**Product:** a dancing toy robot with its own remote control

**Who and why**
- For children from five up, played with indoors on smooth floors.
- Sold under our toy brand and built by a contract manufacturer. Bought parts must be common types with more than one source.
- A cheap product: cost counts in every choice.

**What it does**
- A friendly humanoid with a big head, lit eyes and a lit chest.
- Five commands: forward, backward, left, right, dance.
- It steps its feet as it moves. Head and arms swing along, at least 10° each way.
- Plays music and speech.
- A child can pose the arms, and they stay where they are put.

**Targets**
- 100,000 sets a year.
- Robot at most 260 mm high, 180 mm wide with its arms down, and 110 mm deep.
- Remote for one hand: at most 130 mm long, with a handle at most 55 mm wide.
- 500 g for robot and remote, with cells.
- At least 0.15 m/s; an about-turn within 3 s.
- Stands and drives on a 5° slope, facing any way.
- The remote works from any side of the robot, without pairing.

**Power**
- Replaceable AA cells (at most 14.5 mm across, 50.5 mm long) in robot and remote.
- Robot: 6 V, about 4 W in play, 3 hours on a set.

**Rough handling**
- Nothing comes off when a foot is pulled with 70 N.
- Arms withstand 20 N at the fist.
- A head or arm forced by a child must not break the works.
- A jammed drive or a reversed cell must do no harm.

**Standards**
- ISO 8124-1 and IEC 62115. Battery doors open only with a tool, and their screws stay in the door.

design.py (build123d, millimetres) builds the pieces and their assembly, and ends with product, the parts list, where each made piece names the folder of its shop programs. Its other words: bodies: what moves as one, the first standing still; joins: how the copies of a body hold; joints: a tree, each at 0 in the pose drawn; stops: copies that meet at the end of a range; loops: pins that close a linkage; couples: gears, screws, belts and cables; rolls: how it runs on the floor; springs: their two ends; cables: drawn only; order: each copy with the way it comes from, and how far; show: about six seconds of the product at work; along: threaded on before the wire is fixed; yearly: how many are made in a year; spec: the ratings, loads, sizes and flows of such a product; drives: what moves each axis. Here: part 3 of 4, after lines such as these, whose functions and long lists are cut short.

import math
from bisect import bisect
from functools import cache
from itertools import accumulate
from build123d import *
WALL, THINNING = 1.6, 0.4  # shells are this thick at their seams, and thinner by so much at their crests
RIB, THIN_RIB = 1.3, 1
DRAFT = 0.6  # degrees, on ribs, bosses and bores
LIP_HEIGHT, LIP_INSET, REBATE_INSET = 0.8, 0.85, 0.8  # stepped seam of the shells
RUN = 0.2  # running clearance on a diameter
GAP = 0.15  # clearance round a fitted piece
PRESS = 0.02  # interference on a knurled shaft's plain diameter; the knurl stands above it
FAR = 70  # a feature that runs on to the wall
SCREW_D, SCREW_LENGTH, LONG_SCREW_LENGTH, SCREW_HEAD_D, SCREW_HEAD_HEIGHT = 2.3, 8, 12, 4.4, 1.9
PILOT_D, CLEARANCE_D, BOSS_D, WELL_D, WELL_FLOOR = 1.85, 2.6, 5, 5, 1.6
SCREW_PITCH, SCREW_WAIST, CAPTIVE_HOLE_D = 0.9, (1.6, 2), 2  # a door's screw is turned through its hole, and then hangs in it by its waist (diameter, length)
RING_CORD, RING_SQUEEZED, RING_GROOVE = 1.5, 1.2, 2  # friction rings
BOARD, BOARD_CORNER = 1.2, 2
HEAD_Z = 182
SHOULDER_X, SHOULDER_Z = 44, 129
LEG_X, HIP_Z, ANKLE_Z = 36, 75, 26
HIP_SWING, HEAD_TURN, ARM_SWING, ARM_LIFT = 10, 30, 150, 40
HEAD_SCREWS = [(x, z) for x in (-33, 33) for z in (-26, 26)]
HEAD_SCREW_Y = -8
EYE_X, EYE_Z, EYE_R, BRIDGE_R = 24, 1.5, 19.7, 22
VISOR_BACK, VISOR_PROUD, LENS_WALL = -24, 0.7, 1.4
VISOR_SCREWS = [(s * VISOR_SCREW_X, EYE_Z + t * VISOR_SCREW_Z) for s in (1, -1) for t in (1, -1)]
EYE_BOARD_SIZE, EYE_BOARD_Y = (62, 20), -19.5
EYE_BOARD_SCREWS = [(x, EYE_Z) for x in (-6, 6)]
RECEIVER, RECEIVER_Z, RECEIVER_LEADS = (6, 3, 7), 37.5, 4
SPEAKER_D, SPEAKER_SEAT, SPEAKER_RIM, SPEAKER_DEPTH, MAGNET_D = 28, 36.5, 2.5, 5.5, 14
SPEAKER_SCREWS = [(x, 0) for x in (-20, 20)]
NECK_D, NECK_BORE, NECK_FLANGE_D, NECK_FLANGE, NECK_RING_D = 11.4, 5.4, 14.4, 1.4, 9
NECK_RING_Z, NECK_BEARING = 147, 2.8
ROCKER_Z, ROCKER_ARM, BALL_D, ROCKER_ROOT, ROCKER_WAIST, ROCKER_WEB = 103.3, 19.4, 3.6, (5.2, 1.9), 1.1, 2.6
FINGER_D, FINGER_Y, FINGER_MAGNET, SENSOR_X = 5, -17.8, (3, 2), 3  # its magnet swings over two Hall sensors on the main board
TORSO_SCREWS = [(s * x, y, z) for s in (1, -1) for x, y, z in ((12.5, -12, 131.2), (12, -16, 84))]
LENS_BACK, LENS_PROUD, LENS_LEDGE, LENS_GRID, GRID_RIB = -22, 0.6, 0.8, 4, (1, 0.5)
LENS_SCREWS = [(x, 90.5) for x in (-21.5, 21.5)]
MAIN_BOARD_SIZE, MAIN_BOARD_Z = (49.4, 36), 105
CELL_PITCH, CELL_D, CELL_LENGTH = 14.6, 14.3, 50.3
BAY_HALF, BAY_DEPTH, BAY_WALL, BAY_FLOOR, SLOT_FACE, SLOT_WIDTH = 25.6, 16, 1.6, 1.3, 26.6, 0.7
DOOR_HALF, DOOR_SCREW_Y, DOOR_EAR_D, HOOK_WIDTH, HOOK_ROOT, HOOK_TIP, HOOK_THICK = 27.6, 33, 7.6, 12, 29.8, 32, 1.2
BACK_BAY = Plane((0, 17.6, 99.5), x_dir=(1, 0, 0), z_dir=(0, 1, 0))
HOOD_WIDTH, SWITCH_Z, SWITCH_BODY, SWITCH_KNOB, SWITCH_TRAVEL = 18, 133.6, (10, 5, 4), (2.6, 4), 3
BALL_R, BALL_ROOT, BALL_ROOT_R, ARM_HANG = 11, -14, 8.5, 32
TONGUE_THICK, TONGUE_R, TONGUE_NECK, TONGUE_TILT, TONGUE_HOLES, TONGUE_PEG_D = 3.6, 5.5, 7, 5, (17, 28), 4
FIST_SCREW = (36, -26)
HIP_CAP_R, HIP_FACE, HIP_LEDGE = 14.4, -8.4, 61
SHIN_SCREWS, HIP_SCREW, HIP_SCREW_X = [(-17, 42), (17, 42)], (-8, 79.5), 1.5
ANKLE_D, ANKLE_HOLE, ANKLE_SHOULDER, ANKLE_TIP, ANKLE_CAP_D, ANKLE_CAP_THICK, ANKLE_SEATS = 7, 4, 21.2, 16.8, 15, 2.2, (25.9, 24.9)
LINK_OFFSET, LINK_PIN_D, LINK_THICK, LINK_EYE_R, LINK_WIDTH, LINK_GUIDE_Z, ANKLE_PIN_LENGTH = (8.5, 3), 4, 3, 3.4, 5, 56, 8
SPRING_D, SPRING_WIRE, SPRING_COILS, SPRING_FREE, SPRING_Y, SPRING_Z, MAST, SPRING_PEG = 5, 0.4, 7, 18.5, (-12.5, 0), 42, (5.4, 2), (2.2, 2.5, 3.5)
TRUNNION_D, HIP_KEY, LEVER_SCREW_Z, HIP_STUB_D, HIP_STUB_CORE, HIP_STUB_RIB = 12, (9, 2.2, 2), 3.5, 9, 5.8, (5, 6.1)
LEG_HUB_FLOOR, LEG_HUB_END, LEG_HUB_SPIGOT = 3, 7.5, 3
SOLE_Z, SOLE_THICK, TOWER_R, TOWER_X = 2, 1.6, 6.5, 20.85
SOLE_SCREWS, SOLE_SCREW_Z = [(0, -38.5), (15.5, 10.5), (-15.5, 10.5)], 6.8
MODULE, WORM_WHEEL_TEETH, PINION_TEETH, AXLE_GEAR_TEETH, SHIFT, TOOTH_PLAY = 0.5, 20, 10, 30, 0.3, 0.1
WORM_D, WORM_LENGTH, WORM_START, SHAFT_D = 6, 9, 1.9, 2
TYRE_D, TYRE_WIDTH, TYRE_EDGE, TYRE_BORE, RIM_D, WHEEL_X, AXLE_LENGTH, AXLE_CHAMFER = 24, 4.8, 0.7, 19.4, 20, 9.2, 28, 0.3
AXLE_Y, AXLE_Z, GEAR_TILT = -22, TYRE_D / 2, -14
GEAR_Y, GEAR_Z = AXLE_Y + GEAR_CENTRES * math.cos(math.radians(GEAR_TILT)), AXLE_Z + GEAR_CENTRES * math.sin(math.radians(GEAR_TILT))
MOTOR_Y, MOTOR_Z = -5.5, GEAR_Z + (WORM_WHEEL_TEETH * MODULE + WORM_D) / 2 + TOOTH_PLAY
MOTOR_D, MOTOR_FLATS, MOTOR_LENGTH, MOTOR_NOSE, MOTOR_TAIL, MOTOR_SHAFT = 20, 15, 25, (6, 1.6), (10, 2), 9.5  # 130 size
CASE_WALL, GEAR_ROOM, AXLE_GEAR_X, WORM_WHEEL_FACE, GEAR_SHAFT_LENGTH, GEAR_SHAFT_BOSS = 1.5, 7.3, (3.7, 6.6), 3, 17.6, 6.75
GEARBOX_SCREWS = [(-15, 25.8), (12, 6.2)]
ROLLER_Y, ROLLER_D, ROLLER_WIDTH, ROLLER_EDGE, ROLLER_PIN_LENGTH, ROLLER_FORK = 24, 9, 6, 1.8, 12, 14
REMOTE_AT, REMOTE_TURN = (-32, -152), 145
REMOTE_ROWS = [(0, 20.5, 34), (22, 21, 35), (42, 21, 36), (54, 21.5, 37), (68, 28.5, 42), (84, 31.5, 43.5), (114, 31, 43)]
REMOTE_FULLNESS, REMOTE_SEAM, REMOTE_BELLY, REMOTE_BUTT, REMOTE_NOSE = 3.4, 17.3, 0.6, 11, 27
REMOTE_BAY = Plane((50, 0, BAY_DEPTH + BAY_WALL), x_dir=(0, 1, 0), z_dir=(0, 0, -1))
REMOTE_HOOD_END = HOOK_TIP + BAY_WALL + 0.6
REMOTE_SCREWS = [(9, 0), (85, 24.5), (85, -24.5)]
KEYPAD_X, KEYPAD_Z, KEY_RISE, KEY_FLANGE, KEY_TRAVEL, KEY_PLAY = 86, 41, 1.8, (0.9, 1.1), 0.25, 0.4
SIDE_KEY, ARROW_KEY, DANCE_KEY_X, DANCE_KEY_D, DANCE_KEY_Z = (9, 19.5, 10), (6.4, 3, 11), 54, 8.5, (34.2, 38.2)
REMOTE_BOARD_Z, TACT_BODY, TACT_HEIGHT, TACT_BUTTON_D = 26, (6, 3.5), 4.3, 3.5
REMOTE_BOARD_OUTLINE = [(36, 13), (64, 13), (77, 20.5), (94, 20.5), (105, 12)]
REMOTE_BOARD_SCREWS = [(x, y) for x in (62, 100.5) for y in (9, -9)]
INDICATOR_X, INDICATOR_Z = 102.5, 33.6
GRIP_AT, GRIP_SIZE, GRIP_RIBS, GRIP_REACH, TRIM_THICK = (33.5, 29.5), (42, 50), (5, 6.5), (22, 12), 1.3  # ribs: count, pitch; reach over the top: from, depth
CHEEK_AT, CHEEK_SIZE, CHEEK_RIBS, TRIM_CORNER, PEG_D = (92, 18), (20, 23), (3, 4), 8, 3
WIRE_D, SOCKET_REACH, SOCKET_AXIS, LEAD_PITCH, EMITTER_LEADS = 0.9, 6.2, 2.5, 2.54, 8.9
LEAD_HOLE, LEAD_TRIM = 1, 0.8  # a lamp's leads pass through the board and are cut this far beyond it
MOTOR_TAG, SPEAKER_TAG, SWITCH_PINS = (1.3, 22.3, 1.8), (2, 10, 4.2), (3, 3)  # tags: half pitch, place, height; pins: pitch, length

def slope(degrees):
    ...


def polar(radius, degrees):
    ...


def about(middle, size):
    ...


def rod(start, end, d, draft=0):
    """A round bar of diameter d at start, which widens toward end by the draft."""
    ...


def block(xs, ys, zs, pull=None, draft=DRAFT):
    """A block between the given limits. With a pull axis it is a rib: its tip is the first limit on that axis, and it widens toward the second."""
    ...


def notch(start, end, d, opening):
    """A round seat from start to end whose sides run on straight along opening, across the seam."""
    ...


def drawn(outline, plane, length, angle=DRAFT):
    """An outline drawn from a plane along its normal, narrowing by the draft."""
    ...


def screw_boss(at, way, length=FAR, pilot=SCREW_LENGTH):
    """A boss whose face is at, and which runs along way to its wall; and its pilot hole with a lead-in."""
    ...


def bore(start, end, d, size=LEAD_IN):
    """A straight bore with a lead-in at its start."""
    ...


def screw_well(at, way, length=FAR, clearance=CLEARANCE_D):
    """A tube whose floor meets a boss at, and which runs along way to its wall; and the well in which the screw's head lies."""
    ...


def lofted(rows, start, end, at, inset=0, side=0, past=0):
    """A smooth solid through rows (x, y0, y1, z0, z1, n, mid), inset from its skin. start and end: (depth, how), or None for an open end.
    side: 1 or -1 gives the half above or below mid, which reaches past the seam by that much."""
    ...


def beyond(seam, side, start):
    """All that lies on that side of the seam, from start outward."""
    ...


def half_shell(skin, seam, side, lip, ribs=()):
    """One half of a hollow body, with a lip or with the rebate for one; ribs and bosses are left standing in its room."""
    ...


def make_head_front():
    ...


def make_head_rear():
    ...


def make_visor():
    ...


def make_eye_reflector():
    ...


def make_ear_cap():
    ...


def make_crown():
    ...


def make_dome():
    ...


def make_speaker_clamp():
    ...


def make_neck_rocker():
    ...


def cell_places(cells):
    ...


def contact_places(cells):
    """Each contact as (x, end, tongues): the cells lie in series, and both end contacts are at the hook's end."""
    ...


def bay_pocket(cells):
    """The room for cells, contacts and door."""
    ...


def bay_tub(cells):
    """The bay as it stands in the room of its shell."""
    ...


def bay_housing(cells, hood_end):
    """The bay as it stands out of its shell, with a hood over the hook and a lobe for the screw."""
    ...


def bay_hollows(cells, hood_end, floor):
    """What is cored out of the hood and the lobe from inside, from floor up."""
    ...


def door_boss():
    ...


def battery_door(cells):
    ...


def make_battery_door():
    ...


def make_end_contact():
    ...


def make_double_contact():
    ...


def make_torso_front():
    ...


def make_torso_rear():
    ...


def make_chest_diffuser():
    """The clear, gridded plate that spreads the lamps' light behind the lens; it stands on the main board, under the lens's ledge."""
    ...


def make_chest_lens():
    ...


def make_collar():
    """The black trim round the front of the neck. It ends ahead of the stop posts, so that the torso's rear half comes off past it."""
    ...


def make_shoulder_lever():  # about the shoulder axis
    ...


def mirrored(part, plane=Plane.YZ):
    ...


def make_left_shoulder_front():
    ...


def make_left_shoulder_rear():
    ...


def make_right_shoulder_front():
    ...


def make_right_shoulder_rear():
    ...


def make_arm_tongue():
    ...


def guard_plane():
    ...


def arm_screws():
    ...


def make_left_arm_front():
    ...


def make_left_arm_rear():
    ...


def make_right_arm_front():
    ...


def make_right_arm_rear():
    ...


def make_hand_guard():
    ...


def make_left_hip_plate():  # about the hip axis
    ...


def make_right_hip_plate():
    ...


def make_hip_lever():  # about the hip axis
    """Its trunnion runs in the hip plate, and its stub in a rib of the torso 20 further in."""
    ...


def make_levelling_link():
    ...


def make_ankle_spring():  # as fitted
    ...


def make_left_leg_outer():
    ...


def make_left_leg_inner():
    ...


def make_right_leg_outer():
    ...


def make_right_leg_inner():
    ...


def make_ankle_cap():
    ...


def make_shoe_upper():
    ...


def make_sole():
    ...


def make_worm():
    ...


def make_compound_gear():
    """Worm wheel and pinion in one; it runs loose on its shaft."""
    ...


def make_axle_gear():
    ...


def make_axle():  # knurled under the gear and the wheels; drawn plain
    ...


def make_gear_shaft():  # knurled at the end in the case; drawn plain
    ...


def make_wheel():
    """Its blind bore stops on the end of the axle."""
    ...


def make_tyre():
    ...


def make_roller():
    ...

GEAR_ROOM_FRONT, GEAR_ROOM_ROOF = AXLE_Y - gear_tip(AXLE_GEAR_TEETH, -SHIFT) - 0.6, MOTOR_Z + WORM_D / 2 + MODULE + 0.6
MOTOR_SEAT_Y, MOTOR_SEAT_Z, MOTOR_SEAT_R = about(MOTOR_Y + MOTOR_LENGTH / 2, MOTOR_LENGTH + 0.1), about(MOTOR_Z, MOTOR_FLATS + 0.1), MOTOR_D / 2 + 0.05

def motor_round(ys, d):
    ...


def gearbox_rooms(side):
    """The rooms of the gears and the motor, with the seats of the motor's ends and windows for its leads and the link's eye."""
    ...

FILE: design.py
def gearbox_half(side):
    """The half on +x (side 1) has the screw bosses; the sole closes the gear room from below."""
    (nose, tail), (low, high) = MOTOR_SEAT_Y, MOTOR_SEAT_Z
    pin = (LINK_OFFSET[0], ANKLE_Z + LINK_OFFSET[1])
    with BuildPart() as half:
        add(block((side * (GEAR_ROOM + CASE_WALL), 0), (GEAR_ROOM_FRONT - CASE_WALL + 0.1, MOTOR_Y - 0.1), (SOLE_Z + SOLE_THICK + 0.1, GEAR_ROOM_ROOF + CASE_WALL), "x"))
        add(block((side * (MOTOR_SEAT_R + 2), 0), (nose - CASE_WALL, tail + CASE_WALL), (low - CASE_WALL, high + CASE_WALL - 0.1), "x") & motor_round((nose - 5, tail + 5), 2 * (MOTOR_SEAT_R + CASE_WALL)))
        with BuildSketch(Plane.YZ.offset(side * (LINK_THICK / 2 + GAP))):  # ear for the link's pin
            with Locations((pin[0], pin[1] - 2)):
                SlotCenterToCenter(4, 2 * LINK_EYE_R + 1, rotation=90)
        extrude(amount=side * (ANKLE_PIN_LENGTH / 2 - LINK_THICK / 2 + 1.1), taper=DRAFT)
        foot, (thick, length, high) = SPRING_Y[1], SPRING_PEG  # mast and peg of the ankle spring
        add(block((side * MAST[0] / 2, 0), (foot, foot + MAST[1]), (MOTOR_Z, SPRING_Z + SPRING_D / 2 + 0.2), "x"))
        with BuildSketch(Plane.YZ):
            with Locations((foot + 0.75 - length / 2, SPRING_Z)):
                RectangleRounded(length + 1.5, high, 1)
        extrude(amount=side * thick / 2)
        with BuildSketch(Plane.YZ.offset(side * (ROLLER_WIDTH / 2 + GAP))):  # fork for the heel roller
            SlotCenterPoint(((ROLLER_Y + tail) / 2, (ROLLER_D / 2 + low - 1) / 2), (ROLLER_Y, ROLLER_D / 2), SHAFT_D + 2.6)
        extrude(amount=side * ((ROLLER_FORK - ROLLER_WIDTH) / 2 - GAP))
        for y, z in GEARBOX_SCREWS:
            height = side * (SCREW_LENGTH - 0.5 if side > 0 else WELL_FLOOR)
            add(rod((height, y, z), (0, y, z), BOSS_D, DRAFT))
            add(block((height - side * 0.1, 0), about(y, 3), (z, z + (3 if z < MOTOR_Z else -3)), "x"))
        add(gearbox_rooms(side), mode=Mode.SUBTRACT)
        add(rod((side * GEAR_SHAFT_BOSS, GEAR_Y, GEAR_Z), (side * (GEAR_ROOM + 0.5), GEAR_Y, GEAR_Z), SHAFT_D + 2))
        add(bore((side * (GEAR_ROOM - 0.1), AXLE_Y, AXLE_Z), (side * FAR, AXLE_Y, AXLE_Z), SHAFT_D + RUN), mode=Mode.SUBTRACT)
        add(bore((side * GEAR_SHAFT_BOSS, GEAR_Y, GEAR_Z), (side * FAR, GEAR_Y, GEAR_Z), SHAFT_D - PRESS if side > 0 else SHAFT_D + RUN / 2, 0.3), mode=Mode.SUBTRACT)
        for at, d, between, length in ((pin, LINK_PIN_D, LINK_THICK, ANKLE_PIN_LENGTH), ((ROLLER_Y, ROLLER_D / 2), SHAFT_D, ROLLER_WIDTH, ROLLER_PIN_LENGTH)):  # blind holes shut these pins in
            add(bore((side * (between / 2 + GAP), *at), (side * (length / 2 + 0.1), *at), d + 0.05, 0.3), mode=Mode.SUBTRACT)
        for y, z in GEARBOX_SCREWS:
            add(screw_boss((0, y, z), (1, 0, 0))[1] if side > 0 else rod((1, y, z), (-FAR, y, z), CLEARANCE_D), mode=Mode.SUBTRACT)
    return half.part


def make_gearbox_case():
    return gearbox_half(1)


def make_gearbox_cover():
    return gearbox_half(-1)


# ---------------------------------------------------------------- Remote

REMOTE_PARTING = Plane.XY.offset(REMOTE_SEAM)


@cache
def remote_skin(inset=0, side=0, past=0):
    rows = [(x, -half, half, REMOTE_BELLY, top, REMOTE_FULLNESS, REMOTE_SEAM) for x, half, top in REMOTE_ROWS]
    return lofted(rows, (REMOTE_BUTT, "flat"), (REMOTE_NOSE, "dome"), Plane.XY, inset, side, past)


def side_key_outline(grow=0):
    inner, outer, half = SIDE_KEY
    with BuildSketch() as outline:
        with BuildLine():
            ThreePointArc((half + 1, inner), (0, outer), (-half - 1, inner))
            Line((-half - 1, inner), (half + 1, inner))
        make_face()
        fillet(outline.vertices(), 2)
        if grow:
            offset(amount=grow)
    return outline.sketch


def arrow_key_outline(grow=0):
    half, inner, outer = ARROW_KEY
    with BuildSketch() as outline:
        with BuildLine():
            ThreePointArc((inner - 1.2, half), (inner + 1.2, 0), (inner - 1.2, -half))
            Polyline((inner - 1.2, -half), (outer - 2.4, -half), (outer + 0.3, 0), (outer - 2.4, half), (inner - 1.2, half))
        make_face()
        fillet(outline.vertices(), 1.6)
        if grow:
            offset(amount=grow)
    return outline.sketch


def dance_key_outline(grow=0):
    with BuildSketch() as outline:
        Circle(DANCE_KEY_D / 2 + grow)
    return outline.sketch


SIDE_POST, ARROW_POST = (0, (SIDE_KEY[0] + SIDE_KEY[1]) / 2 - 0.4), ((ARROW_KEY[1] + ARROW_KEY[2]) / 2 + 0.6, 0)
BUTTON_TOP = REMOTE_BOARD_Z + BOARD + TACT_HEIGHT
# Each key as its name, the x about which its outline is drawn and turned, its turn and its post
KEYS = [("forward", KEYPAD_X, 0, ARROW_POST), ("backward", KEYPAD_X, 180, ARROW_POST), ("left", KEYPAD_X, 0, SIDE_POST), ("right", KEYPAD_X, 180, SIDE_POST), ("dance", DANCE_KEY_X, 0, (0, 0))]
BUTTONS = [(x + (-1 if turn else 1) * post[0], (-1 if turn else 1) * post[1]) for _, x, turn, post in KEYS]


def key(outline, post, roof, top):
    """A hollow cap with a flange under the roof, and a post down to its switch."""
    foot = roof - KEY_PLAY - KEY_FLANGE[1]
    with BuildPart() as cap:
        add(drawn(outline(), Plane.XY.offset(foot), top - foot, 1))
        fillet(cap.edges().group_by(Axis.Z)[-1], 0.7)
        with BuildSketch(Plane.XY.offset(foot)):
            add(outline(KEY_FLANGE[0]))
        extrude(amount=KEY_FLANGE[1])
        add(drawn(outline(-RIB), Plane.XY.offset(foot), top - foot - CASE_WALL, 1), mode=Mode.SUBTRACT)
        add(rod((*post, BUTTON_TOP), (*post, top - 1), 2.4, DRAFT))
    return cap.part


def make_side_key():
    return key(side_key_outline, SIDE_POST, KEYPAD_Z - WALL, KEYPAD_Z + KEY_RISE)


def make_arrow_key():
    return key(arrow_key_outline, ARROW_POST, KEYPAD_Z - WALL, KEYPAD_Z + KEY_RISE)


def make_dance_key():
    return key(dance_key_outline, (0, 0), *DANCE_KEY_Z)


def emitter_seat():
    """Where the flange of the infrared lamp lies in the nose."""
    return REMOTE_ROWS[-1][0] - 6.5


def trim_pegs():
    return [GRIP_AT[0] - 12, GRIP_AT[0] + 12, CHEEK_AT[0] + 3]


def remote_half_width(x):
    return max(p.Y for p in (edge @ (k / 400) for edge in remote_skin(0, 1).edges() for k in range(401)) if abs(p.X - x) < 0.5)


def remote_seats(side):
    """What the seam leaves open for the infrared lamp and the pegs of the trims."""
    across = (0, 0, -3 * side)
    pegs = [notch((x, s * (remote_half_width(x) - WALL - 0.8), REMOTE_SEAM), (x, s * FAR, REMOTE_SEAM), PEG_D + RUN, across) for x in trim_pegs() for s in (1, -1)]
    return [notch((emitter_seat() + 0.5, 0, REMOTE_SEAM), (emitter_seat() + 10, 0, REMOTE_SEAM), 5.1, across), *pegs]


def emitter_ribs(side):  # either side of the lamp's flange
    x = emitter_seat()
    with BuildPart() as ribs:
        add([block(xs, (-5, 5), (REMOTE_SEAM, REMOTE_SEAM + side * FAR), "z") for xs in ((x - 0.15 - RIB, x - 0.15), (x + 1.15, x + 1.15 + RIB))])
        add(notch((x - 3, 0, REMOTE_SEAM), (x + 0.5, 0, REMOTE_SEAM), 4, (0, 0, -side)), mode=Mode.SUBTRACT)
    return list(ribs.solids())


def make_remote_top():
    bosses = [screw_boss((x, y, REMOTE_SEAM), (0, 0, 1), pilot=12) for x, y in REMOTE_SCREWS]
    bosses += [screw_boss((x, y, REMOTE_BOARD_Z + BOARD), (0, 0, 1), pilot=7.6) for x, y in REMOTE_BOARD_SCREWS]
    collars = [rod((DANCE_KEY_X, 0, DANCE_KEY_Z[0]), (DANCE_KEY_X, 0, FAR), DANCE_KEY_D + 3.4, DRAFT), rod((INDICATOR_X, 0, INDICATOR_Z + 1), (INDICATOR_X, 0, FAR), 5.6, DRAFT)]
    with BuildPart() as top:
        add(half_shell(remote_skin, REMOTE_PARTING, 1, False, [*emitter_ribs(1), *collars, beyond(Plane.XY, 1, KEYPAD_Z - WALL), *(boss for boss, _ in bosses)]))
        add(beyond(Plane.XY, 1, KEYPAD_Z), mode=Mode.SUBTRACT)
        add([*remote_seats(1), *(hole for _, hole in bosses)], mode=Mode.SUBTRACT)
        with BuildSketch(Plane.XY.offset(DANCE_KEY_Z[0] - 1)):
            with Locations(Pos(KEYPAD_X, 0), Pos(KEYPAD_X, 0) * Rot(0, 0, 180)):
                add([side_key_outline(RUN), arrow_key_outline(RUN)])
            with Locations((DANCE_KEY_X, 0)):
                add(dance_key_outline(RUN))
            with Locations((INDICATOR_X, 0)):
                Circle(1.55)
        extrude(amount=12, mode=Mode.SUBTRACT)
        with BuildSketch(Plane.XY.offset(KEYPAD_Z - WALL)):  # room for the keys' flanges
            with Locations(Pos(KEYPAD_X, 0), Pos(KEYPAD_X, 0) * Rot(0, 0, 180)):
                add([side_key_outline(KEY_FLANGE[0] + RUN), arrow_key_outline(KEY_FLANGE[0] + RUN)])
        extrude(amount=-3, mode=Mode.SUBTRACT)
    return top.part


def remote_wells():
    return [screw_well((x, y, REMOTE_SEAM), (0, 0, -1)) for x, y in REMOTE_SCREWS]


def make_remote_bottom():
    bay = REMOTE_BAY.location
    with BuildPart() as pack:
        add(bay * bay_housing(2, REMOTE_HOOD_END))
        add(beyond(Plane.XY, 1, REMOTE_SEAM - 8), mode=Mode.SUBTRACT)
        add(remote_skin(LIP_INSET, -1, LIP_HEIGHT), mode=Mode.SUBTRACT)
    with BuildPart() as bottom:
        add(half_shell(remote_skin, REMOTE_PARTING, -1, True, [*emitter_ribs(-1), bay * bay_tub(2), bay * rod((0, DOOR_SCREW_Y, BAY_DEPTH - 2 - BAY_WALL), (0, DOOR_SCREW_Y, FAR), DOOR_EAR_D + 3, DRAFT), *(tube for tube, _ in remote_wells())]))
        add([pack.part, bay * bay_tub(2).cut(beyond(Plane.XY, 1, 2))])
        add(bay * bay_hollows(2, REMOTE_HOOD_END, 0)[0], mode=Mode.SUBTRACT)
        add(bay * door_boss())
        add([*remote_seats(-1), bay * bay_pocket(2), *(hole for _, hole in remote_wells())], mode=Mode.SUBTRACT)
    return bottom.part


def make_remote_door():
    return battery_door(2)


def trim_blank(at, size):
    with BuildSketch() as outline:
        with Locations(at):
            RectangleRounded(*size, TRIM_CORNER)
    return drawn(outline.sketch, Plane.XZ.offset(6), 32, 1)


def grip_plan():
    """How far the grip reaches over the handle."""
    (length, _), (start, depth) = GRIP_SIZE, GRIP_REACH
    with BuildPart() as plan:
        with BuildSketch(Plane((GRIP_AT[0], -start, -FAR / 2))):
            Ellipse(length / 2 - 0.5, depth)
            Polygon((length / 2 - 0.5, 0), (0.5 - length / 2, 0), (-length / 2 - 1, -FAR), (length / 2 + 1, -FAR), align=None)
        extrude(amount=2 * FAR)
    return plan.part


def trim(at, size, ribs, pegs, plan=None):
    """A ribbed saddle on the remote's right side."""
    with BuildPart() as grooves:
        with BuildSketch(Plane.XZ):
            with Locations(at), GridLocations(ribs[1], 1, ribs[0], 1):
                Rectangle(1.2, FAR)
        extrude(amount=FAR)
        add(remote_skin(0.45 - TRIM_THICK), mode=Mode.SUBTRACT)
    with BuildPart() as saddle:
        add(trim_blank(at, size))
        if plan:
            add(plan, mode=Mode.INTERSECT)
        add(remote_skin(-TRIM_THICK), mode=Mode.INTERSECT)
        add([remote_skin(-0.05), grooves.part], mode=Mode.SUBTRACT)
        add([rod((x, WALL - remote_half_width(x), REMOTE_SEAM), (x, -0.6 - remote_half_width(x), REMOTE_SEAM), PEG_D) for x in pegs])
    return saddle.part


@cache
def make_right_grip():
    return trim(GRIP_AT, GRIP_SIZE, GRIP_RIBS, trim_pegs()[:2], grip_plan())


@cache
def make_right_cheek():
    return trim(CHEEK_AT, CHEEK_SIZE, CHEEK_RIBS, trim_pegs()[2:])


def make_left_grip():
    return mirrored(make_right_grip(), Plane.XZ)


def make_left_cheek():
    return mirrored(make_right_cheek(), Plane.XZ)


# ---------------------------------------------------------------- Circuit boards, bare

def main_board_holes():
    return [(x, MAIN_BOARD_Z - z) for x, z in LENS_SCREWS]


def make_main_board():
    with BuildPart() as board:
        with BuildSketch():
            RectangleRounded(*MAIN_BOARD_SIZE, BOARD_CORNER)
            with Locations(*main_board_holes()):
                Circle(CLEARANCE_D / 2, mode=Mode.SUBTRACT)
        extrude(amount=BOARD)
    return board.part


def eye_board_holes():
    return [(x, EYE_Z - z) for x, z in EYE_BOARD_SCREWS]


def make_eye_board():
    with BuildPart() as board:
        with BuildSketch():
            RectangleRounded(*EYE_BOARD_SIZE, BOARD_CORNER)
            with Locations(*eye_board_holes()):
                Circle(CLEARANCE_D / 2, mode=Mode.SUBTRACT)
        extrude(amount=BOARD)
    return board.part


def remote_board_corners():
    return [*((x, -y) for x, y in REMOTE_BOARD_OUTLINE), *REMOTE_BOARD_OUTLINE[::-1]]


def make_remote_board():
    with BuildPart() as board:
        with BuildSketch():
            Polygon(*remote_board_corners(), align=None)
            with Locations(*REMOTE_BOARD_SCREWS):
                Circle(CLEARANCE_D / 2, mode=Mode.SUBTRACT)
            with Locations((emitter_seat() - EMITTER_LEADS + 0.25, 0), (INDICATOR_X, 0)), GridLocations(0, LEAD_PITCH, 1, 2):
                Circle(LEAD_HOLE / 2, mode=Mode.SUBTRACT)
        extrude(amount=BOARD)
    return board.part


# ---------------------------------------------------------------- Bought parts

def tapping_screw(length):  # without its thread
    r, head = SCREW_D / 2, SCREW_HEAD_D / 2
    with BuildPart() as screw:
        with BuildSketch(Plane.XZ):
            Polygon((0, -length), (0.25, -length), (r, 0.8 * SCREW_D - length), (r, 0), (head, 0), (head, 1.1), (1.45, SCREW_HEAD_HEIGHT), (0, SCREW_HEAD_HEIGHT), align=None)
        revolve(axis=Axis.Z)
        with BuildSketch(Plane.XY.offset(SCREW_HEAD_HEIGHT)):
            Rectangle(2.4, 0.5)
            Rectangle(0.5, 2.4)
        extrude(amount=-1, mode=Mode.SUBTRACT)
    return screw.part


def make_screw():
    return tapping_screw(SCREW_LENGTH)


def make_long_screw():
    return tapping_screw(LONG_SCREW_LENGTH)


def make_door_screw():
    with BuildPart() as screw:
        add(make_screw())
        with BuildSketch():
            Circle(SCREW_D)
            Circle(SCREW_WAIST[0] / 2, mode=Mode.SUBTRACT)
        extrude(amount=-SCREW_WAIST[1], mode=Mode.SUBTRACT)
    return screw.part


def dowel(d, length):
    with BuildPart() as pin:
        Cylinder(d / 2, length, align=(Align.CENTER, Align.CENTER, Align.MIN))
        chamfer(pin.edges().filter_by(GeomType.CIRCLE), d / 10)
    return pin.part


def make_magnet():
    with BuildPart() as magnet:
        Cylinder(FINGER_MAGNET[0] / 2, FINGER_MAGNET[1], align=(Align.CENTER, Align.CENTER, Align.MIN))
        chamfer(magnet.edges().filter_by(GeomType.CIRCLE), 0.2)
    return magnet.part


def friction_ring(inside):
    with BuildPart() as ring:
        Torus((inside + RING_CORD) / 2, RING_CORD / 2)
    return ring.part


def make_cell():  # IEC R6
    with BuildPart() as cell:
        Cylinder(CELL_D / 2, CELL_LENGTH - 1.2, align=(Align.CENTER, Align.CENTER, Align.MIN))
        chamfer(cell.edges().filter_by(GeomType.CIRCLE), 0.4)
        Cylinder(2.55, CELL_LENGTH, align=(Align.CENTER, Align.CENTER, Align.MIN))
    return cell.part


def make_motor():  # 130 size, front face at z = 0
    with BuildPart() as motor:
        with BuildSketch():
            Circle(MOTOR_D / 2)
            Rectangle(MOTOR_D, MOTOR_FLATS, mode=Mode.INTERSECT)
        extrude(amount=-MOTOR_LENGTH)
        add([rod((0, 0, 0), (0, 0, MOTOR_NOSE[1]), MOTOR_NOSE[0]), rod((0, 0, -MOTOR_LENGTH), (0, 0, -MOTOR_LENGTH - MOTOR_TAIL[1]), MOTOR_TAIL[0])])
        add([block(about(s * MOTOR_TAG[0], 1.4), (MOTOR_FLATS / 2, MOTOR_FLATS / 2 + MOTOR_TAG[2]), about(-MOTOR_TAG[1], 0.4)) for s in (1, -1)])
        add(rod((0, 0, 1 - MOTOR_LENGTH), (0, 0, MOTOR_SHAFT), SHAFT_D + 0.06), mode=Mode.SUBTRACT)
    return motor.part


def make_motor_shaft():
    with BuildPart() as shaft:
        add(rod((0, 0, 1.1 - MOTOR_LENGTH), (0, 0, MOTOR_SHAFT), SHAFT_D))
    return shaft.part


def make_speaker():  # its face at z = 0
    with BuildPart() as speaker:
        with BuildSketch(Plane.XZ):
            r, magnet = SPEAKER_D / 2, MAGNET_D / 2
            Polygon((r, 0), (r - 2, 0), (4, 1.4), (0, 0.8), (0, SPEAKER_DEPTH), (magnet, SPEAKER_DEPTH), (magnet, SPEAKER_RIM + 0.8), (r - 2, SPEAKER_RIM), (r, SPEAKER_RIM), align=None)
        revolve(axis=Axis.Z)
        add([block(about(s * SPEAKER_TAG[0], 2), about(SPEAKER_TAG[1], 2), (SPEAKER_RIM, SPEAKER_TAG[2])) for s in (1, -1)])
    return speaker.part

def make_receiver():
    with BuildPart() as receiver:
        Box(*RECEIVER, align=(Align.CENTER, Align.CENTER, Align.MIN))
        with Locations((0, -RECEIVER[1] / 2 + 0.5, RECEIVER[2] - 2.8)):
            Sphere(2)
        add([rod((x, 0, 0), (x, 0, -RECEIVER_LEADS), 0.5) for x in (-LEAD_PITCH, 0, LEAD_PITCH)])
    return receiver.part


def make_slide_switch():  # its face at z = 0
    (length, depth, width), (knob, _) = SWITCH_BODY, SWITCH_KNOB
    with BuildPart() as switch:
        Box(length, width, depth, align=(Align.CENTER, Align.CENTER, Align.MAX))
        add([block(about(x, 1), about(0, 0.4), (-depth, -depth - SWITCH_PINS[1])) for x in (-SWITCH_PINS[0], 0, SWITCH_PINS[0])])
        add(block(about(0, knob + SWITCH_TRAVEL), about(0, knob + 0.1), (-1.6, 0)), mode=Mode.SUBTRACT)
        add(block(about(0, knob + SWITCH_TRAVEL + 2.4), about(0, knob + 0.1), (-1.6, -0.5)), mode=Mode.SUBTRACT)
    return switch.part


def make_switch_knob():
    with BuildPart() as knob:
        add([block(about(0, SWITCH_KNOB[0]), about(0, SWITCH_KNOB[0]), (-1.5, SWITCH_KNOB[1])), block(about(0, SWITCH_KNOB[0] + 2), about(0, SWITCH_KNOB[0]), (-1.55, -0.55))])
    return knob.part


def make_tact_switch():
    with BuildPart() as switch:
        Box(TACT_BODY[0], *TACT_BODY, align=(Align.CENTER, Align.CENTER, Align.MIN))
        add([rod((0, 0, 1.5 - KEY_TRAVEL), (0, 0, TACT_HEIGHT), TACT_BUTTON_D + 0.1), rod((0, 0, 1.5 - KEY_TRAVEL), (0, 0, 2.5), TACT_BUTTON_D + 1.1)], mode=Mode.SUBTRACT)
    return switch.part


def make_tact_button():
    with BuildPart() as button:
        add([rod((0, 0, 1.5), (0, 0, TACT_HEIGHT), TACT_BUTTON_D), rod((0, 0, 1.5), (0, 0, 2.5), TACT_BUTTON_D + 1)])
    return button.part


def lamp(d, height, leads, bend=0):
    """A leaded lamp on its flange; with a bend, the leads turn toward +y."""
    with BuildPart() as led:
        Cylinder(d / 2, height, align=(Align.CENTER, Align.CENTER, Align.MIN))
        fillet(led.edges().sort_by(Axis.Z)[-1], d / 2 - 0.2)
        Cylinder(d / 2 + 0.4, 1, align=(Align.CENTER, Align.CENTER, Align.MIN))
        for x in about(0, LEAD_PITCH):
            add(block(about(x, 0.5), about(0, 0.5), (0, -leads)))
            if bend:
                add(block(about(x, 0.5), (0, bend), (0.5 - leads, -leads)))
    return led.part


# ---------------------------------------------------------------- Places

def facing(at, way, x_dir=None):
    """A place at a point, with its z along way."""
    return Plane(at, z_dir=way, x_dir=x_dir).location


def point(place, *at):
    return [round(v, 3) for v in (place * Pos(*at)).position]


def heading(place, *way):
    return [round(v, 5) for v in (place * Pos(*way)).position - place.position]


SIDES = {"left": 1, "right": -1}
BOTH = [Rot(0, 0, 0), Rot(0, 0, 180)]  # a piece that serves the left side, and turned round the right
HEAD = Pos(0, 0, HEAD_Z)
SHOULDERS = [Pos(s * SHOULDER_X, 0, SHOULDER_Z) for s in SIDES.values()]
ARMS = [place * Rot(0, s * ARM_HANG, 0) for place, s in zip(SHOULDERS, SIDES.values())]
FEET = [Pos(s * LEG_X, 0, 0) for s in SIDES.values()]
ACROSS = Plane.YZ.location  # turns a piece's z onto the robot's x
BAY = BACK_BAY.location
REMOTE = Pos(*REMOTE_AT, 0) * Rot(0, 0, REMOTE_TURN)
HANDLE_BAY = REMOTE * REMOTE_BAY.location
MAIN_BOARD = facing((0, LENS_BACK, MAIN_BOARD_Z), (0, 1, 0), (1, 0, 0))
EYE_BOARD = HEAD * facing((0, EYE_BOARD_Y, EYE_Z), (0, 1, 0), (1, 0, 0))
SPEAKER = HEAD * facing((0, SPEAKER_SEAT, 0), (0, -1, 0), (1, 0, 0))
REMOTE_BOARD = REMOTE * Pos(0, 0, REMOTE_BOARD_Z)
SWITCH = facing((0, BACK_BAY.origin.Y + BAY_DEPTH, SWITCH_Z), (0, 1, 0), (1, 0, 0))
MOTOR = Pos(0, MOTOR_Y, MOTOR_Z) * Rot(90, 0, 0)
WORM_TURN = -90 - 360 * (MOTOR_Y - GEAR_Y - WORM_START) / (math.pi * MODULE)  # a groove lies over the wheel's top tooth
AXLE_GEAR_TURN = GEAR_TILT + 180 / AXLE_GEAR_TEETH + GEAR_TILT * PINION_TEETH / AXLE_GEAR_TEETH

SCREWS = {  # where the heads bear
    "head": [HEAD * facing((x, HEAD_SCREW_Y + WELL_FLOOR, z), (0, 1, 0)) for x, z in HEAD_SCREWS],
    "visor": [HEAD * facing((x, VISOR_BACK + LENS_WALL, z), (0, 1, 0)) for x, z in VISOR_SCREWS],
    "eye board": [EYE_BOARD * Pos(*at, BOARD) for at in eye_board_holes()],
    "speaker": [HEAD * facing((x, SPEAKER_SEAT - SPEAKER_DEPTH - WALL, z), (0, -1, 0)) for x, z in SPEAKER_SCREWS],
    "torso": [facing((x, y + WELL_FLOOR, z), (0, 1, 0)) for x, y, z in TORSO_SCREWS],
    "main board": [MAIN_BOARD * Pos(*at, BOARD) for at in main_board_holes()],
    "remote": [REMOTE * facing((x, y, REMOTE_SEAM - WELL_FLOOR), (0, 0, -1)) for x, y in REMOTE_SCREWS],
    "remote board": [REMOTE * facing((x, y, REMOTE_BOARD_Z), (0, 0, -1)) for x, y in REMOTE_BOARD_SCREWS],
}
LONG_SCREWS = {}
for (side, s), shoulder, arm, foot in zip(SIDES.items(), SHOULDERS, ARMS, FEET):
    LONG_SCREWS |= {
        f"{side} arm": [arm * facing((s * x, WELL_FLOOR - y, z), (0, 1, 0)) for x, y, z in arm_screws()[:1]],
        f"{side} lever": [foot * facing((s * (HIP_FACE + LEG_HUB_FLOOR), 0, HIP_Z + z), (s, 0, 0)) for z in (LEVER_SCREW_Z, -LEVER_SCREW_Z)],
    }
    SCREWS |= {
        f"{side} shoulder": [shoulder * facing((0, TONGUE_THICK / 2 + RING_SQUEEZED + WELL_FLOOR, 0), (0, 1, 0))],
        f"{side} arm": [arm * facing((s * FIST_SCREW[0], WELL_FLOOR, FIST_SCREW[1]), (0, 1, 0))],
        f"{side} hip": [foot * facing((s * (HIP_SCREW_X + WELL_FLOOR), *HIP_SCREW), (s, 0, 0))],
        f"{side} shin": [foot * facing((-s * WELL_FLOOR, y, z), (-s, 0, 0)) for y, z in SHIN_SCREWS],
        f"{side} sole": [foot * facing((x, y, SOLE_SCREW_Z - WELL_FLOOR), (0, 0, -1)) for x, y in SOLE_SCREWS],
        f"{side} gearbox": [foot * facing((-WELL_FLOOR, y, z), (-1, 0, 0)) for y, z in GEARBOX_SCREWS],
    }


def screws(*groups):
    """The names of the screws of these groups."""
    owners = {name: [group for group, places in table.items() for _ in places] for name, table in (("Screw", SCREWS), ("Long screw", LONG_SCREWS))}
    return [f"{name}-{k}" for name in owners for k, owner in enumerate(owners[name], 1) if owner in groups]


def contacts_in(bay, cells, tongues):
    return [bay * facing((x, end * (SLOT_FACE + 0.5), 0), (0, -end, 0), (end, 0, 0)) for x, end, n in contact_places(cells) if n == tongues]


def cells_in(bay, cells):
    return [bay * facing((x, (-1) ** k * CELL_LENGTH / 2, CELL_D / 2), (0, -(-1) ** k, 0)) for k, x in enumerate(cell_places(cells))]


def key_places(*names):
    return [REMOTE * Pos(x, 0, 0) * Rot(0, 0, turn) for name, x, turn, _ in KEYS if name in names]


if __name__ == "__main__":
    ear_cap, shoulder_lever, arm_tongue, hand_guard, hip_lever = make_ear_cap(), make_shoulder_lever(), make_arm_tongue(), make_hand_guard(), make_hip_lever()
    levelling_link, ankle_cap, shoe_upper, sole, gearbox_case, gearbox_cover = make_levelling_link(), make_ankle_cap(), make_shoe_upper(), make_sole(), make_gearbox_case(), make_gearbox_cover()
    worm, compound_gear, axle_gear, axle, wheel, tyre, roller = make_worm(), make_compound_gear(), make_axle_gear(), make_axle(), make_wheel(), make_tyre(), make_roller()
    end_contact, double_contact, arrow_key, side_key = make_end_contact(), make_double_contact(), make_arrow_key(), make_side_key()
    screw, long_screw, cell, motor, motor_shaft, tact_switch, tact_button = make_screw(), make_long_screw(), make_cell(), make_motor(), make_motor_shaft(), make_tact_switch(), make_tact_button()
    swing_ring, lift_ring, ankle_spring = friction_ring(NECK_RING_D), friction_ring(BOSS_D), make_ankle_spring()
    door_screw, gear_shaft, ankle_pin, roller_pin = make_door_screw(), make_gear_shaft(), dowel(LINK_PIN_D, ANKLE_PIN_LENGTH), dowel(SHAFT_D, ROLLER_PIN_LENGTH)
    assembly = Compound(children=[
        Location() * make_torso_front(),  # Torso front-1
        Location() * make_torso_rear(),  # Torso rear-1
        Location() * make_chest_lens(),  # Chest lens-1
        Location() * make_chest_diffuser(),  # Chest diffuser-1
        Location() * make_collar(),  # Collar-1
        MAIN_BOARD * make_main_board(),  # Main board-1
        BAY * make_battery_door(),  # Battery door-1
        SWITCH * make_slide_switch(),  # Power switch-1
        SWITCH * Pos(SWITCH_TRAVEL / 2, 0, 0) * make_switch_knob(),  # Power switch knob-1
        *[place * end_contact for place in contacts_in(BAY, 4, 1) + contacts_in(HANDLE_BAY, 2, 1)],  # End contact
        *[place * double_contact for place in contacts_in(BAY, 4, 2) + contacts_in(HANDLE_BAY, 2, 2)],  # Double contact
        *[place * cell for place in cells_in(BAY, 4) + cells_in(HANDLE_BAY, 2)],  # Cell
        Location() * make_neck_rocker(),  # Neck rocker-1
        Pos(0, 0, NECK_RING_Z) * friction_ring(NECK_RING_D),  # Neck ring-1
        facing((0, FINGER_Y, ROCKER_Z), (0, 1, 0)) * make_magnet(),  # Magnet-1
        HEAD * make_head_front(),  # Head front-1
        HEAD * make_head_rear(),  # Head rear-1
        HEAD * make_visor(),  # Visor-1
        HEAD * make_eye_reflector(),  # Eye reflector-1
        EYE_BOARD * make_eye_board(),  # Eye board-1
        *[HEAD * turn * ACROSS * ear_cap for turn in BOTH],  # Ear cap
        HEAD * make_crown(),  # Crown-1
        HEAD * make_dome(),  # Dome-1
        HEAD * Pos(0, 0, RECEIVER_Z) * make_receiver(),  # Infrared receiver-1
        SPEAKER * make_speaker(),  # Speaker-1
        HEAD * Plane.XZ.offset(SPEAKER_DEPTH - SPEAKER_SEAT).location * make_speaker_clamp(),  # Speaker clamp-1
        *[turn * Pos(0, 0, SHOULDER_Z) * shoulder_lever for turn in BOTH],  # Shoulder lever
        *[turn * Pos(SHOULDER_X + BALL_ROOT + NECK_BEARING / 2, 0, SHOULDER_Z) * ACROSS * swing_ring for turn in BOTH],  # Swing ring
        SHOULDERS[0] * make_left_shoulder_front(),  # Left shoulder front-1
        SHOULDERS[0] * make_left_shoulder_rear(),  # Left shoulder rear-1
        SHOULDERS[1] * make_right_shoulder_front(),  # Right shoulder front-1
        SHOULDERS[1] * make_right_shoulder_rear(),  # Right shoulder rear-1
        *[place * facing((0, (TONGUE_THICK + RING_SQUEEZED) / 2, 0), (0, 1, 0)) * lift_ring for place in SHOULDERS],  # Lift ring
        *[turn * ARMS[0] * Rot(0, TONGUE_TILT, 0) * Plane.XZ.location * arm_tongue for turn in BOTH],  # Arm tongue
        ARMS[0] * make_left_arm_front(),  # Left arm front-1
        ARMS[0] * make_left_arm_rear(),  # Left arm rear-1
        ARMS[1] * make_right_arm_front(),  # Right arm front-1
        ARMS[1] * make_right_arm_rear(),  # Right arm rear-1
        *[turn * ARMS[0] * guard_plane().location * hand_guard for turn in BOTH],  # Hand guard
        Pos(0, 0, HIP_Z) * make_left_hip_plate(),  # Left hip plate-1
        Pos(0, 0, HIP_Z) * make_right_hip_plate(),  # Right hip plate-1
        *[turn * Pos(0, 0, HIP_Z) * hip_lever for turn in BOTH],  # Hip lever
        *[foot * Pos(0, LINK_OFFSET[0], (HIP_Z + ANKLE_Z) / 2 + LINK_OFFSET[1]) * ACROSS * levelling_link for foot in FEET],  # Levelling link
        *[foot * facing((0, SPRING_Y[0], SPRING_Z), (0, 1, 0)) * ankle_spring for foot in FEET],  # Ankle spring
        FEET[0] * make_left_leg_outer(),  # Left leg outer-1
        FEET[0] * make_left_leg_inner(),  # Left leg inner-1
        FEET[1] * make_right_leg_outer(),  # Right leg outer-1
        FEET[1] * make_right_leg_inner(),  # Right leg inner-1
        *[turn * FEET[0] * facing((s * seat, 0, ANKLE_Z), (s, 0, 0)) * ankle_cap for turn in BOTH for s, seat in zip((1, -1), ANKLE_SEATS)],  # Ankle cap
        *[foot * shoe_upper for foot in FEET],  # Shoe upper
        *[foot * sole for foot in FEET],  # Sole
        *[foot * gearbox_case for foot in FEET],  # Gearbox case
        *[foot * gearbox_cover for foot in FEET],  # Gearbox cover
        *[foot * Pos(-ANKLE_PIN_LENGTH / 2, LINK_OFFSET[0], ANKLE_Z + LINK_OFFSET[1]) * ACROSS * ankle_pin for foot in FEET],  # Ankle pin
        *[foot * MOTOR * motor for foot in FEET],  # Motor
        *[foot * MOTOR * motor_shaft for foot in FEET],  # Motor shaft
        *[foot * MOTOR * Pos(0, 0, WORM_START) * Rot(0, 0, WORM_TURN) * worm for foot in FEET],  # Worm
        *[foot * Pos(0, GEAR_Y, GEAR_Z) * ACROSS * gear_shaft for foot in FEET],  # Gear shaft
        *[foot * Pos(0, GEAR_Y, GEAR_Z) * ACROSS * compound_gear for foot in FEET],  # Compound gear
        *[foot * Pos(0, AXLE_Y, AXLE_Z) * ACROSS * axle for foot in FEET],  # Axle
        *[foot * Pos(0, AXLE_Y, AXLE_Z) * ACROSS * Rot(0, 0, AXLE_GEAR_TURN) * axle_gear for foot in FEET],  # Axle gear
        *[foot * facing((s * WHEEL_X, AXLE_Y, AXLE_Z), (s, 0, 0)) * wheel for foot in FEET for s in (1, -1)],  # Wheel
        *[foot * facing((s * (WHEEL_X + 1), AXLE_Y, AXLE_Z), (s, 0, 0)) * tyre for foot, s in zip(FEET, (1, -1))],  # Tyre
        *[foot * Pos(-ROLLER_PIN_LENGTH / 2, ROLLER_Y, ROLLER_D / 2) * ACROSS * roller_pin for foot in FEET],  # Roller pin
        *[foot * Pos(0, ROLLER_Y, ROLLER_D / 2) * ACROSS * roller for foot in FEET],  # Roller
        REMOTE * make_remote_top(),  # Remote top-1
        REMOTE * make_remote_bottom(),  # Remote bottom-1
        HANDLE_BAY * make_remote_door(),  # Remote door-1
        REMOTE * make_left_grip(),  # Left grip-1
        REMOTE * make_right_grip(),  # Right grip-1
        REMOTE * make_left_cheek(),  # Left cheek-1
        REMOTE * make_right_cheek(),  # Right cheek-1
        *[place * arrow_key for place in key_places("forward", "backward")],  # Arrow key
        *[place * side_key for place in key_places("left", "right")],  # Side key
        key_places("dance")[0] * make_dance_key(),  # Dance key-1
        REMOTE_BOARD * make_remote_board(),  # Remote board-1
        *[REMOTE * Pos(*at, REMOTE_BOARD_Z + BOARD) * tact_switch for at in BUTTONS],  # Tact switch
        *[REMOTE * Pos(*at, REMOTE_BOARD_Z + BOARD) * tact_button for at in BUTTONS],  # Tact button
        REMOTE * Pos(emitter_seat(), 0, REMOTE_SEAM) * ACROSS * lamp(5, 8.6, EMITTER_LEADS, REMOTE_BOARD_Z + BOARD + LEAD_TRIM - REMOTE_SEAM),  # Infrared lamp-1
        REMOTE * Pos(INDICATOR_X, 0, INDICATOR_Z) * Rot(0, 0, 90) * lamp(3, 5.2, INDICATOR_Z - REMOTE_BOARD_Z + LEAD_TRIM),  # Indicator lamp-1
        *[place * long_screw for places in LONG_SCREWS.values() for place in places],  # Long screw
        *[bay * Pos(0, DOOR_SCREW_Y, BAY_DEPTH - 2 + WELL_FLOOR) * door_screw for bay in (BAY, HANDLE_BAY)],  # Door screw
        *[place * screw for places in SCREWS.values() for place in places],  # Screw
    ])


# ---------------------------------------------------------------- The product

WHITE, BLACK, BLUE, DEEP_BLUE, GREY, SILVER, NATURAL = "#f4f3ec plastic", "#15151a plastic", "#0a38e0 clear", "#1450f0 plastic", "#8d9ba0 plastic", "#b9b9bd paint", "#ece8dc plastic"
MADE = [
    ("ABS", WHITE, ["Torso front", "Torso rear", "Battery door", "Head front", "Head rear", "Speaker clamp", "Remote top", "Remote bottom", "Remote door",
                    *(f"{side} {piece}" for side in ("Left", "Right") for piece in ("shoulder front", "shoulder rear", "arm front", "arm rear", "leg outer", "leg inner"))]),
    ("ABS", BLACK, ["Collar", "Ear cap", "Crown", "Hand guard", "Ankle cap", "Shoe upper", "Sole"]),
    ("PA6-GF30", BLACK, ["Left hip plate", "Right hip plate"]),
    ("acetal (POM)", BLACK, ["Gearbox case", "Gearbox cover", "Wheel"]),
    ("ABS", DEEP_BLUE, ["Eye reflector"]),
    ("PS", "clear", ["Chest diffuser"]),
    ("PC", BLUE, ["Visor", "Chest lens", "Dome"]),
    ("ABS", GREY, ["Arrow key", "Side key", "Dance key"]),
    ("ABS", SILVER, ["Left grip", "Right grip", "Left cheek", "Right cheek"]),
    ("acetal (POM)", NATURAL, ["Neck rocker", "Shoulder lever", "Arm tongue", "Hip lever", "Levelling link", "Worm", "Axle gear", "Roller"]),
    ("PA6", NATURAL, ["Compound gear"]),
    ("TPE", "dark grey rubber", ["Tyre"]),
    ("stainless spring steel 301", "nickel", ["End contact", "Double contact"]),
    ("stainless steel 304", "steel", ["Ankle spring"]),
    ("cold-heading steel C10C", "nickel", ["Axle", "Gear shaft"]),
    ("FR4", "blue", ["Main board", "Eye board", "Remote board"]),
]
pieces = {name: {"folder": name.lower().replace(" ", "_"), "material": material, "finish": finish} for material, finish, names in MADE for name in names}
for name in ("End contact", "Double contact"):
    pieces[name]["flexible"] = True
pieces |= {
    "Screw": {"bought": f"TAPPING {SCREW_D}x{SCREW_LENGTH}"},
    "Long screw": {"bought": f"TAPPING {SCREW_D}x{LONG_SCREW_LENGTH}"},
    "Door screw": {"bought": f"captive pan-head screw for plastics {SCREW_D} x {SCREW_LENGTH}, waisted", "finish": "zinc steel", "material": "steel", "grams": 0.3,
                   "threads": [{"male": True, "d": SCREW_D, "pitch": -SCREW_PITCH, "from": [0, 0, -SCREW_WAIST[1]], "to": [0, 0, -SCREW_LENGTH]}]},
    "Cell": {"bought": "CELL AA", "grams": 23},
    "Neck ring": {"bought": f"ORING {NECK_RING_D}x{RING_CORD}"},
    "Swing ring": {"bought": f"ORING {NECK_RING_D}x{RING_CORD}"},
    "Lift ring": {"bought": f"ORING {BOSS_D}x{RING_CORD}"},
    "Magnet": {"bought": f"MAGNET {FINGER_MAGNET[0]}x{FINGER_MAGNET[1]}"},
    "Ankle pin": {"bought": f"ISO2338 {LINK_PIN_D}x{ANKLE_PIN_LENGTH}"},
    "Roller pin": {"bought": f"ISO2338 {SHAFT_D}x{ROLLER_PIN_LENGTH}"},
    "Motor": {"bought": "brushed motor, 130 size, 6 V 2 W, with knurled shaft and suppression capacitors", "finish": "zinc steel", "material": "steel", "grams": 16},
    "Motor shaft": {"bought": "brushed motor, 130 size, 6 V 2 W, with knurled shaft and suppression capacitors", "finish": "steel", "material": "steel", "grams": 0.8},
    "Speaker": {"bought": "speaker 28 mm, 8 ohm 0.5 W", "finish": "zinc steel", "material": "steel", "grams": 6},
    "Infrared receiver": {"bought": "infrared receiver 38 kHz, 3.3 V", "finish": "black plastic", "material": "epoxy", "grams": 0.4},
    "Power switch": {"bought": "slide switch 3 A 12 V", "finish": "zinc steel", "material": "steel", "grams": 0.8},
    "Power switch knob": {"bought": "slide switch 3 A 12 V", "finish": "black plastic", "material": "PA6", "grams": 0.1},
    "Tact switch": {"bought": "tact switch 6 x 6 x 4.3, 1.6 N", "finish": "black plastic", "material": "PA6", "grams": 0.2},
    "Tact button": {"bought": "tact switch 6 x 6 x 4.3, 1.6 N", "finish": "black plastic", "material": "PA6", "grams": 0.05},
    "Infrared lamp": {"bought": "infrared LED 5 mm 940 nm 100 mA, leads bent", "finish": "clear", "material": "epoxy", "grams": 0.3},
    "Indicator lamp": {"bought": "red LED 3 mm 20 mA", "finish": "#d02020 clear", "material": "epoxy", "grams": 0.15},
}

X, Y, Z, FRONT, DOWN = [1, 0, 0], [0, 1, 0], [0, 0, 1], [0, -1, 0], [0, 0, -1]


def put(copies, way, travel):
    return {"put": copies if isinstance(copies, list) else [copies], "from": list(way), "travel": travel}


def first(*copies):
    return {"put": list(copies)}


def hinge(name, on, moves, at, axis, limit=None, **more):
    return {"name": name, "type": "hinge", "on": on, "moves": moves, "at": list(at), "axis": axis, **({"range": list(limit)} if limit else {}), **more}


def door_steps(door, screw, bay):
    """A door is hooked in at a slant and swung shut; its screw is turned through it into the boss."""
    return [{"put": [door], "turn": {"at": point(bay, 0, -HOOK_ROOT - 0.3, BAY_DEPTH), "axis": heading(bay, 1, 0, 0), "angle": 10}, "path": [heading(bay, 0, *polar(3, 10)), heading(bay, 0, 3, 25)]},
            put(screw, heading(bay, 0, 0, 1), 12) | {"lead": SCREW_PITCH, "at": point(bay, 0, DOOR_SCREW_Y, BAY_DEPTH)}]


HEAD_COPIES = ["Head front-1", "Head rear-1", "Visor-1", "Eye reflector-1", "Eye board-1", "Ear cap-1", "Ear cap-2", "Crown-1", "Dome-1", "Infrared receiver-1", "Speaker-1", "Speaker clamp-1"]
KEY_COPIES = ["Arrow key-1", "Arrow key-2", "Side key-1", "Side key-2", "Dance key-1"]
TRIMS = ["Left grip-1", "Right grip-1", "Left cheek-1", "Right cheek-1"]
REMOTE_COPIES = ["Remote top-1", "Remote bottom-1", "Remote door-1", "Remote board-1", *TRIMS, "Infrared lamp-1", "Indicator lamp-1", "End contact-3", "End contact-4", "Double contact-4", "Cell-5", "Cell-6",
                 *(f"Tact switch-{k}" for k in range(1, 6)), "Door screw-2", *screws("remote", "remote board")]

bodies = {
    "torso": ["Torso front-1", "Torso rear-1"],
    "neck": ["Neck rocker-1", "Neck ring-1", "Magnet-1"],
    "head": HEAD_COPIES + screws("head", "visor", "eye board", "speaker"),
    "power knob": ["Power switch knob-1"],
    "remote": REMOTE_COPIES,
}
joins = [
    # Solvent cement on collar, dome and trims; hot glue on the switch and the receiver in their slots
    ["Collar-1", "Torso front-1", "glue"], ["Power switch-1", "Torso rear-1", "glue"], ["Dome-1", "Crown-1", "glue"], ["Infrared receiver-1", "Dome-1", "glue"],
    ["Magnet-1", "Neck rocker-1", "press"],
    *([name, "Remote top-1", "glue"] for name in TRIMS),
    *([name, "Remote board-1", "solder"] for name in ("Infrared lamp-1", "Indicator lamp-1", *(f"Tact switch-{k}" for k in range(1, 6)))),
]
NECK_SWING = math.asin((ROCKER_Z - HIP_Z) * slope(HIP_SWING) / ROCKER_ARM)
BALL_DRIFT = ROCKER_ARM * (1 - math.cos(NECK_SWING)), (ROCKER_Z - HIP_Z) * (math.hypot(1, slope(HIP_SWING)) - 1)  # of a rocker's ball in its fork: inward, upward
joints = [
    hinge("neck", "torso", "neck", (0, 0, NECK_RING_Z), Z),
    # The head slips on its ring when forced; its stops are on the torso, so the range is that with the neck at mid travel
    hinge("head turn", "neck", "head", (0, 0, NECK_RING_Z), Z, (-HEAD_TURN, HEAD_TURN), holds_by=["Neck ring-1", "Head front-1"]),
    {"name": "power", "type": "slide", "on": "torso", "moves": "power knob", "at": point(SWITCH, 0, 0, 0), "axis": X, "range": [-SWITCH_TRAVEL, 0], "holds_by": ["Power switch knob-1", "Power switch-1"]},
    {"name": "pick up remote", "type": "slide", "on": "torso", "moves": "remote", "at": [*REMOTE_AT, 0], "axis": Z, "range": [0, 60], "loose": True},
]
stops = [{"joint": "head turn", "at": s * HEAD_TURN, "between": ["Head front-1", "Torso front-1"]} for s in (1, -1)]
loops, couples, springs, drives, legs, arms = [], [], [], [], [], []

# A key rests on its switch with play under the roof, and the switch's dome brings it back: nothing holds it down
for k, (name, *_) in enumerate(KEYS):
    bodies[f"{name} key"] = [KEY_COPIES[k], f"Tact button-{k + 1}"]
    joints.append({"name": f"{name} key", "type": "slide", "on": "remote", "moves": f"{name} key", "at": point(REMOTE, *BUTTONS[k], BUTTON_TOP), "axis": [0, 0, -1], "range": [0, KEY_TRAVEL], "holds_by": [f"Tact button-{k + 1}", f"Tact switch-{k + 1}"]})
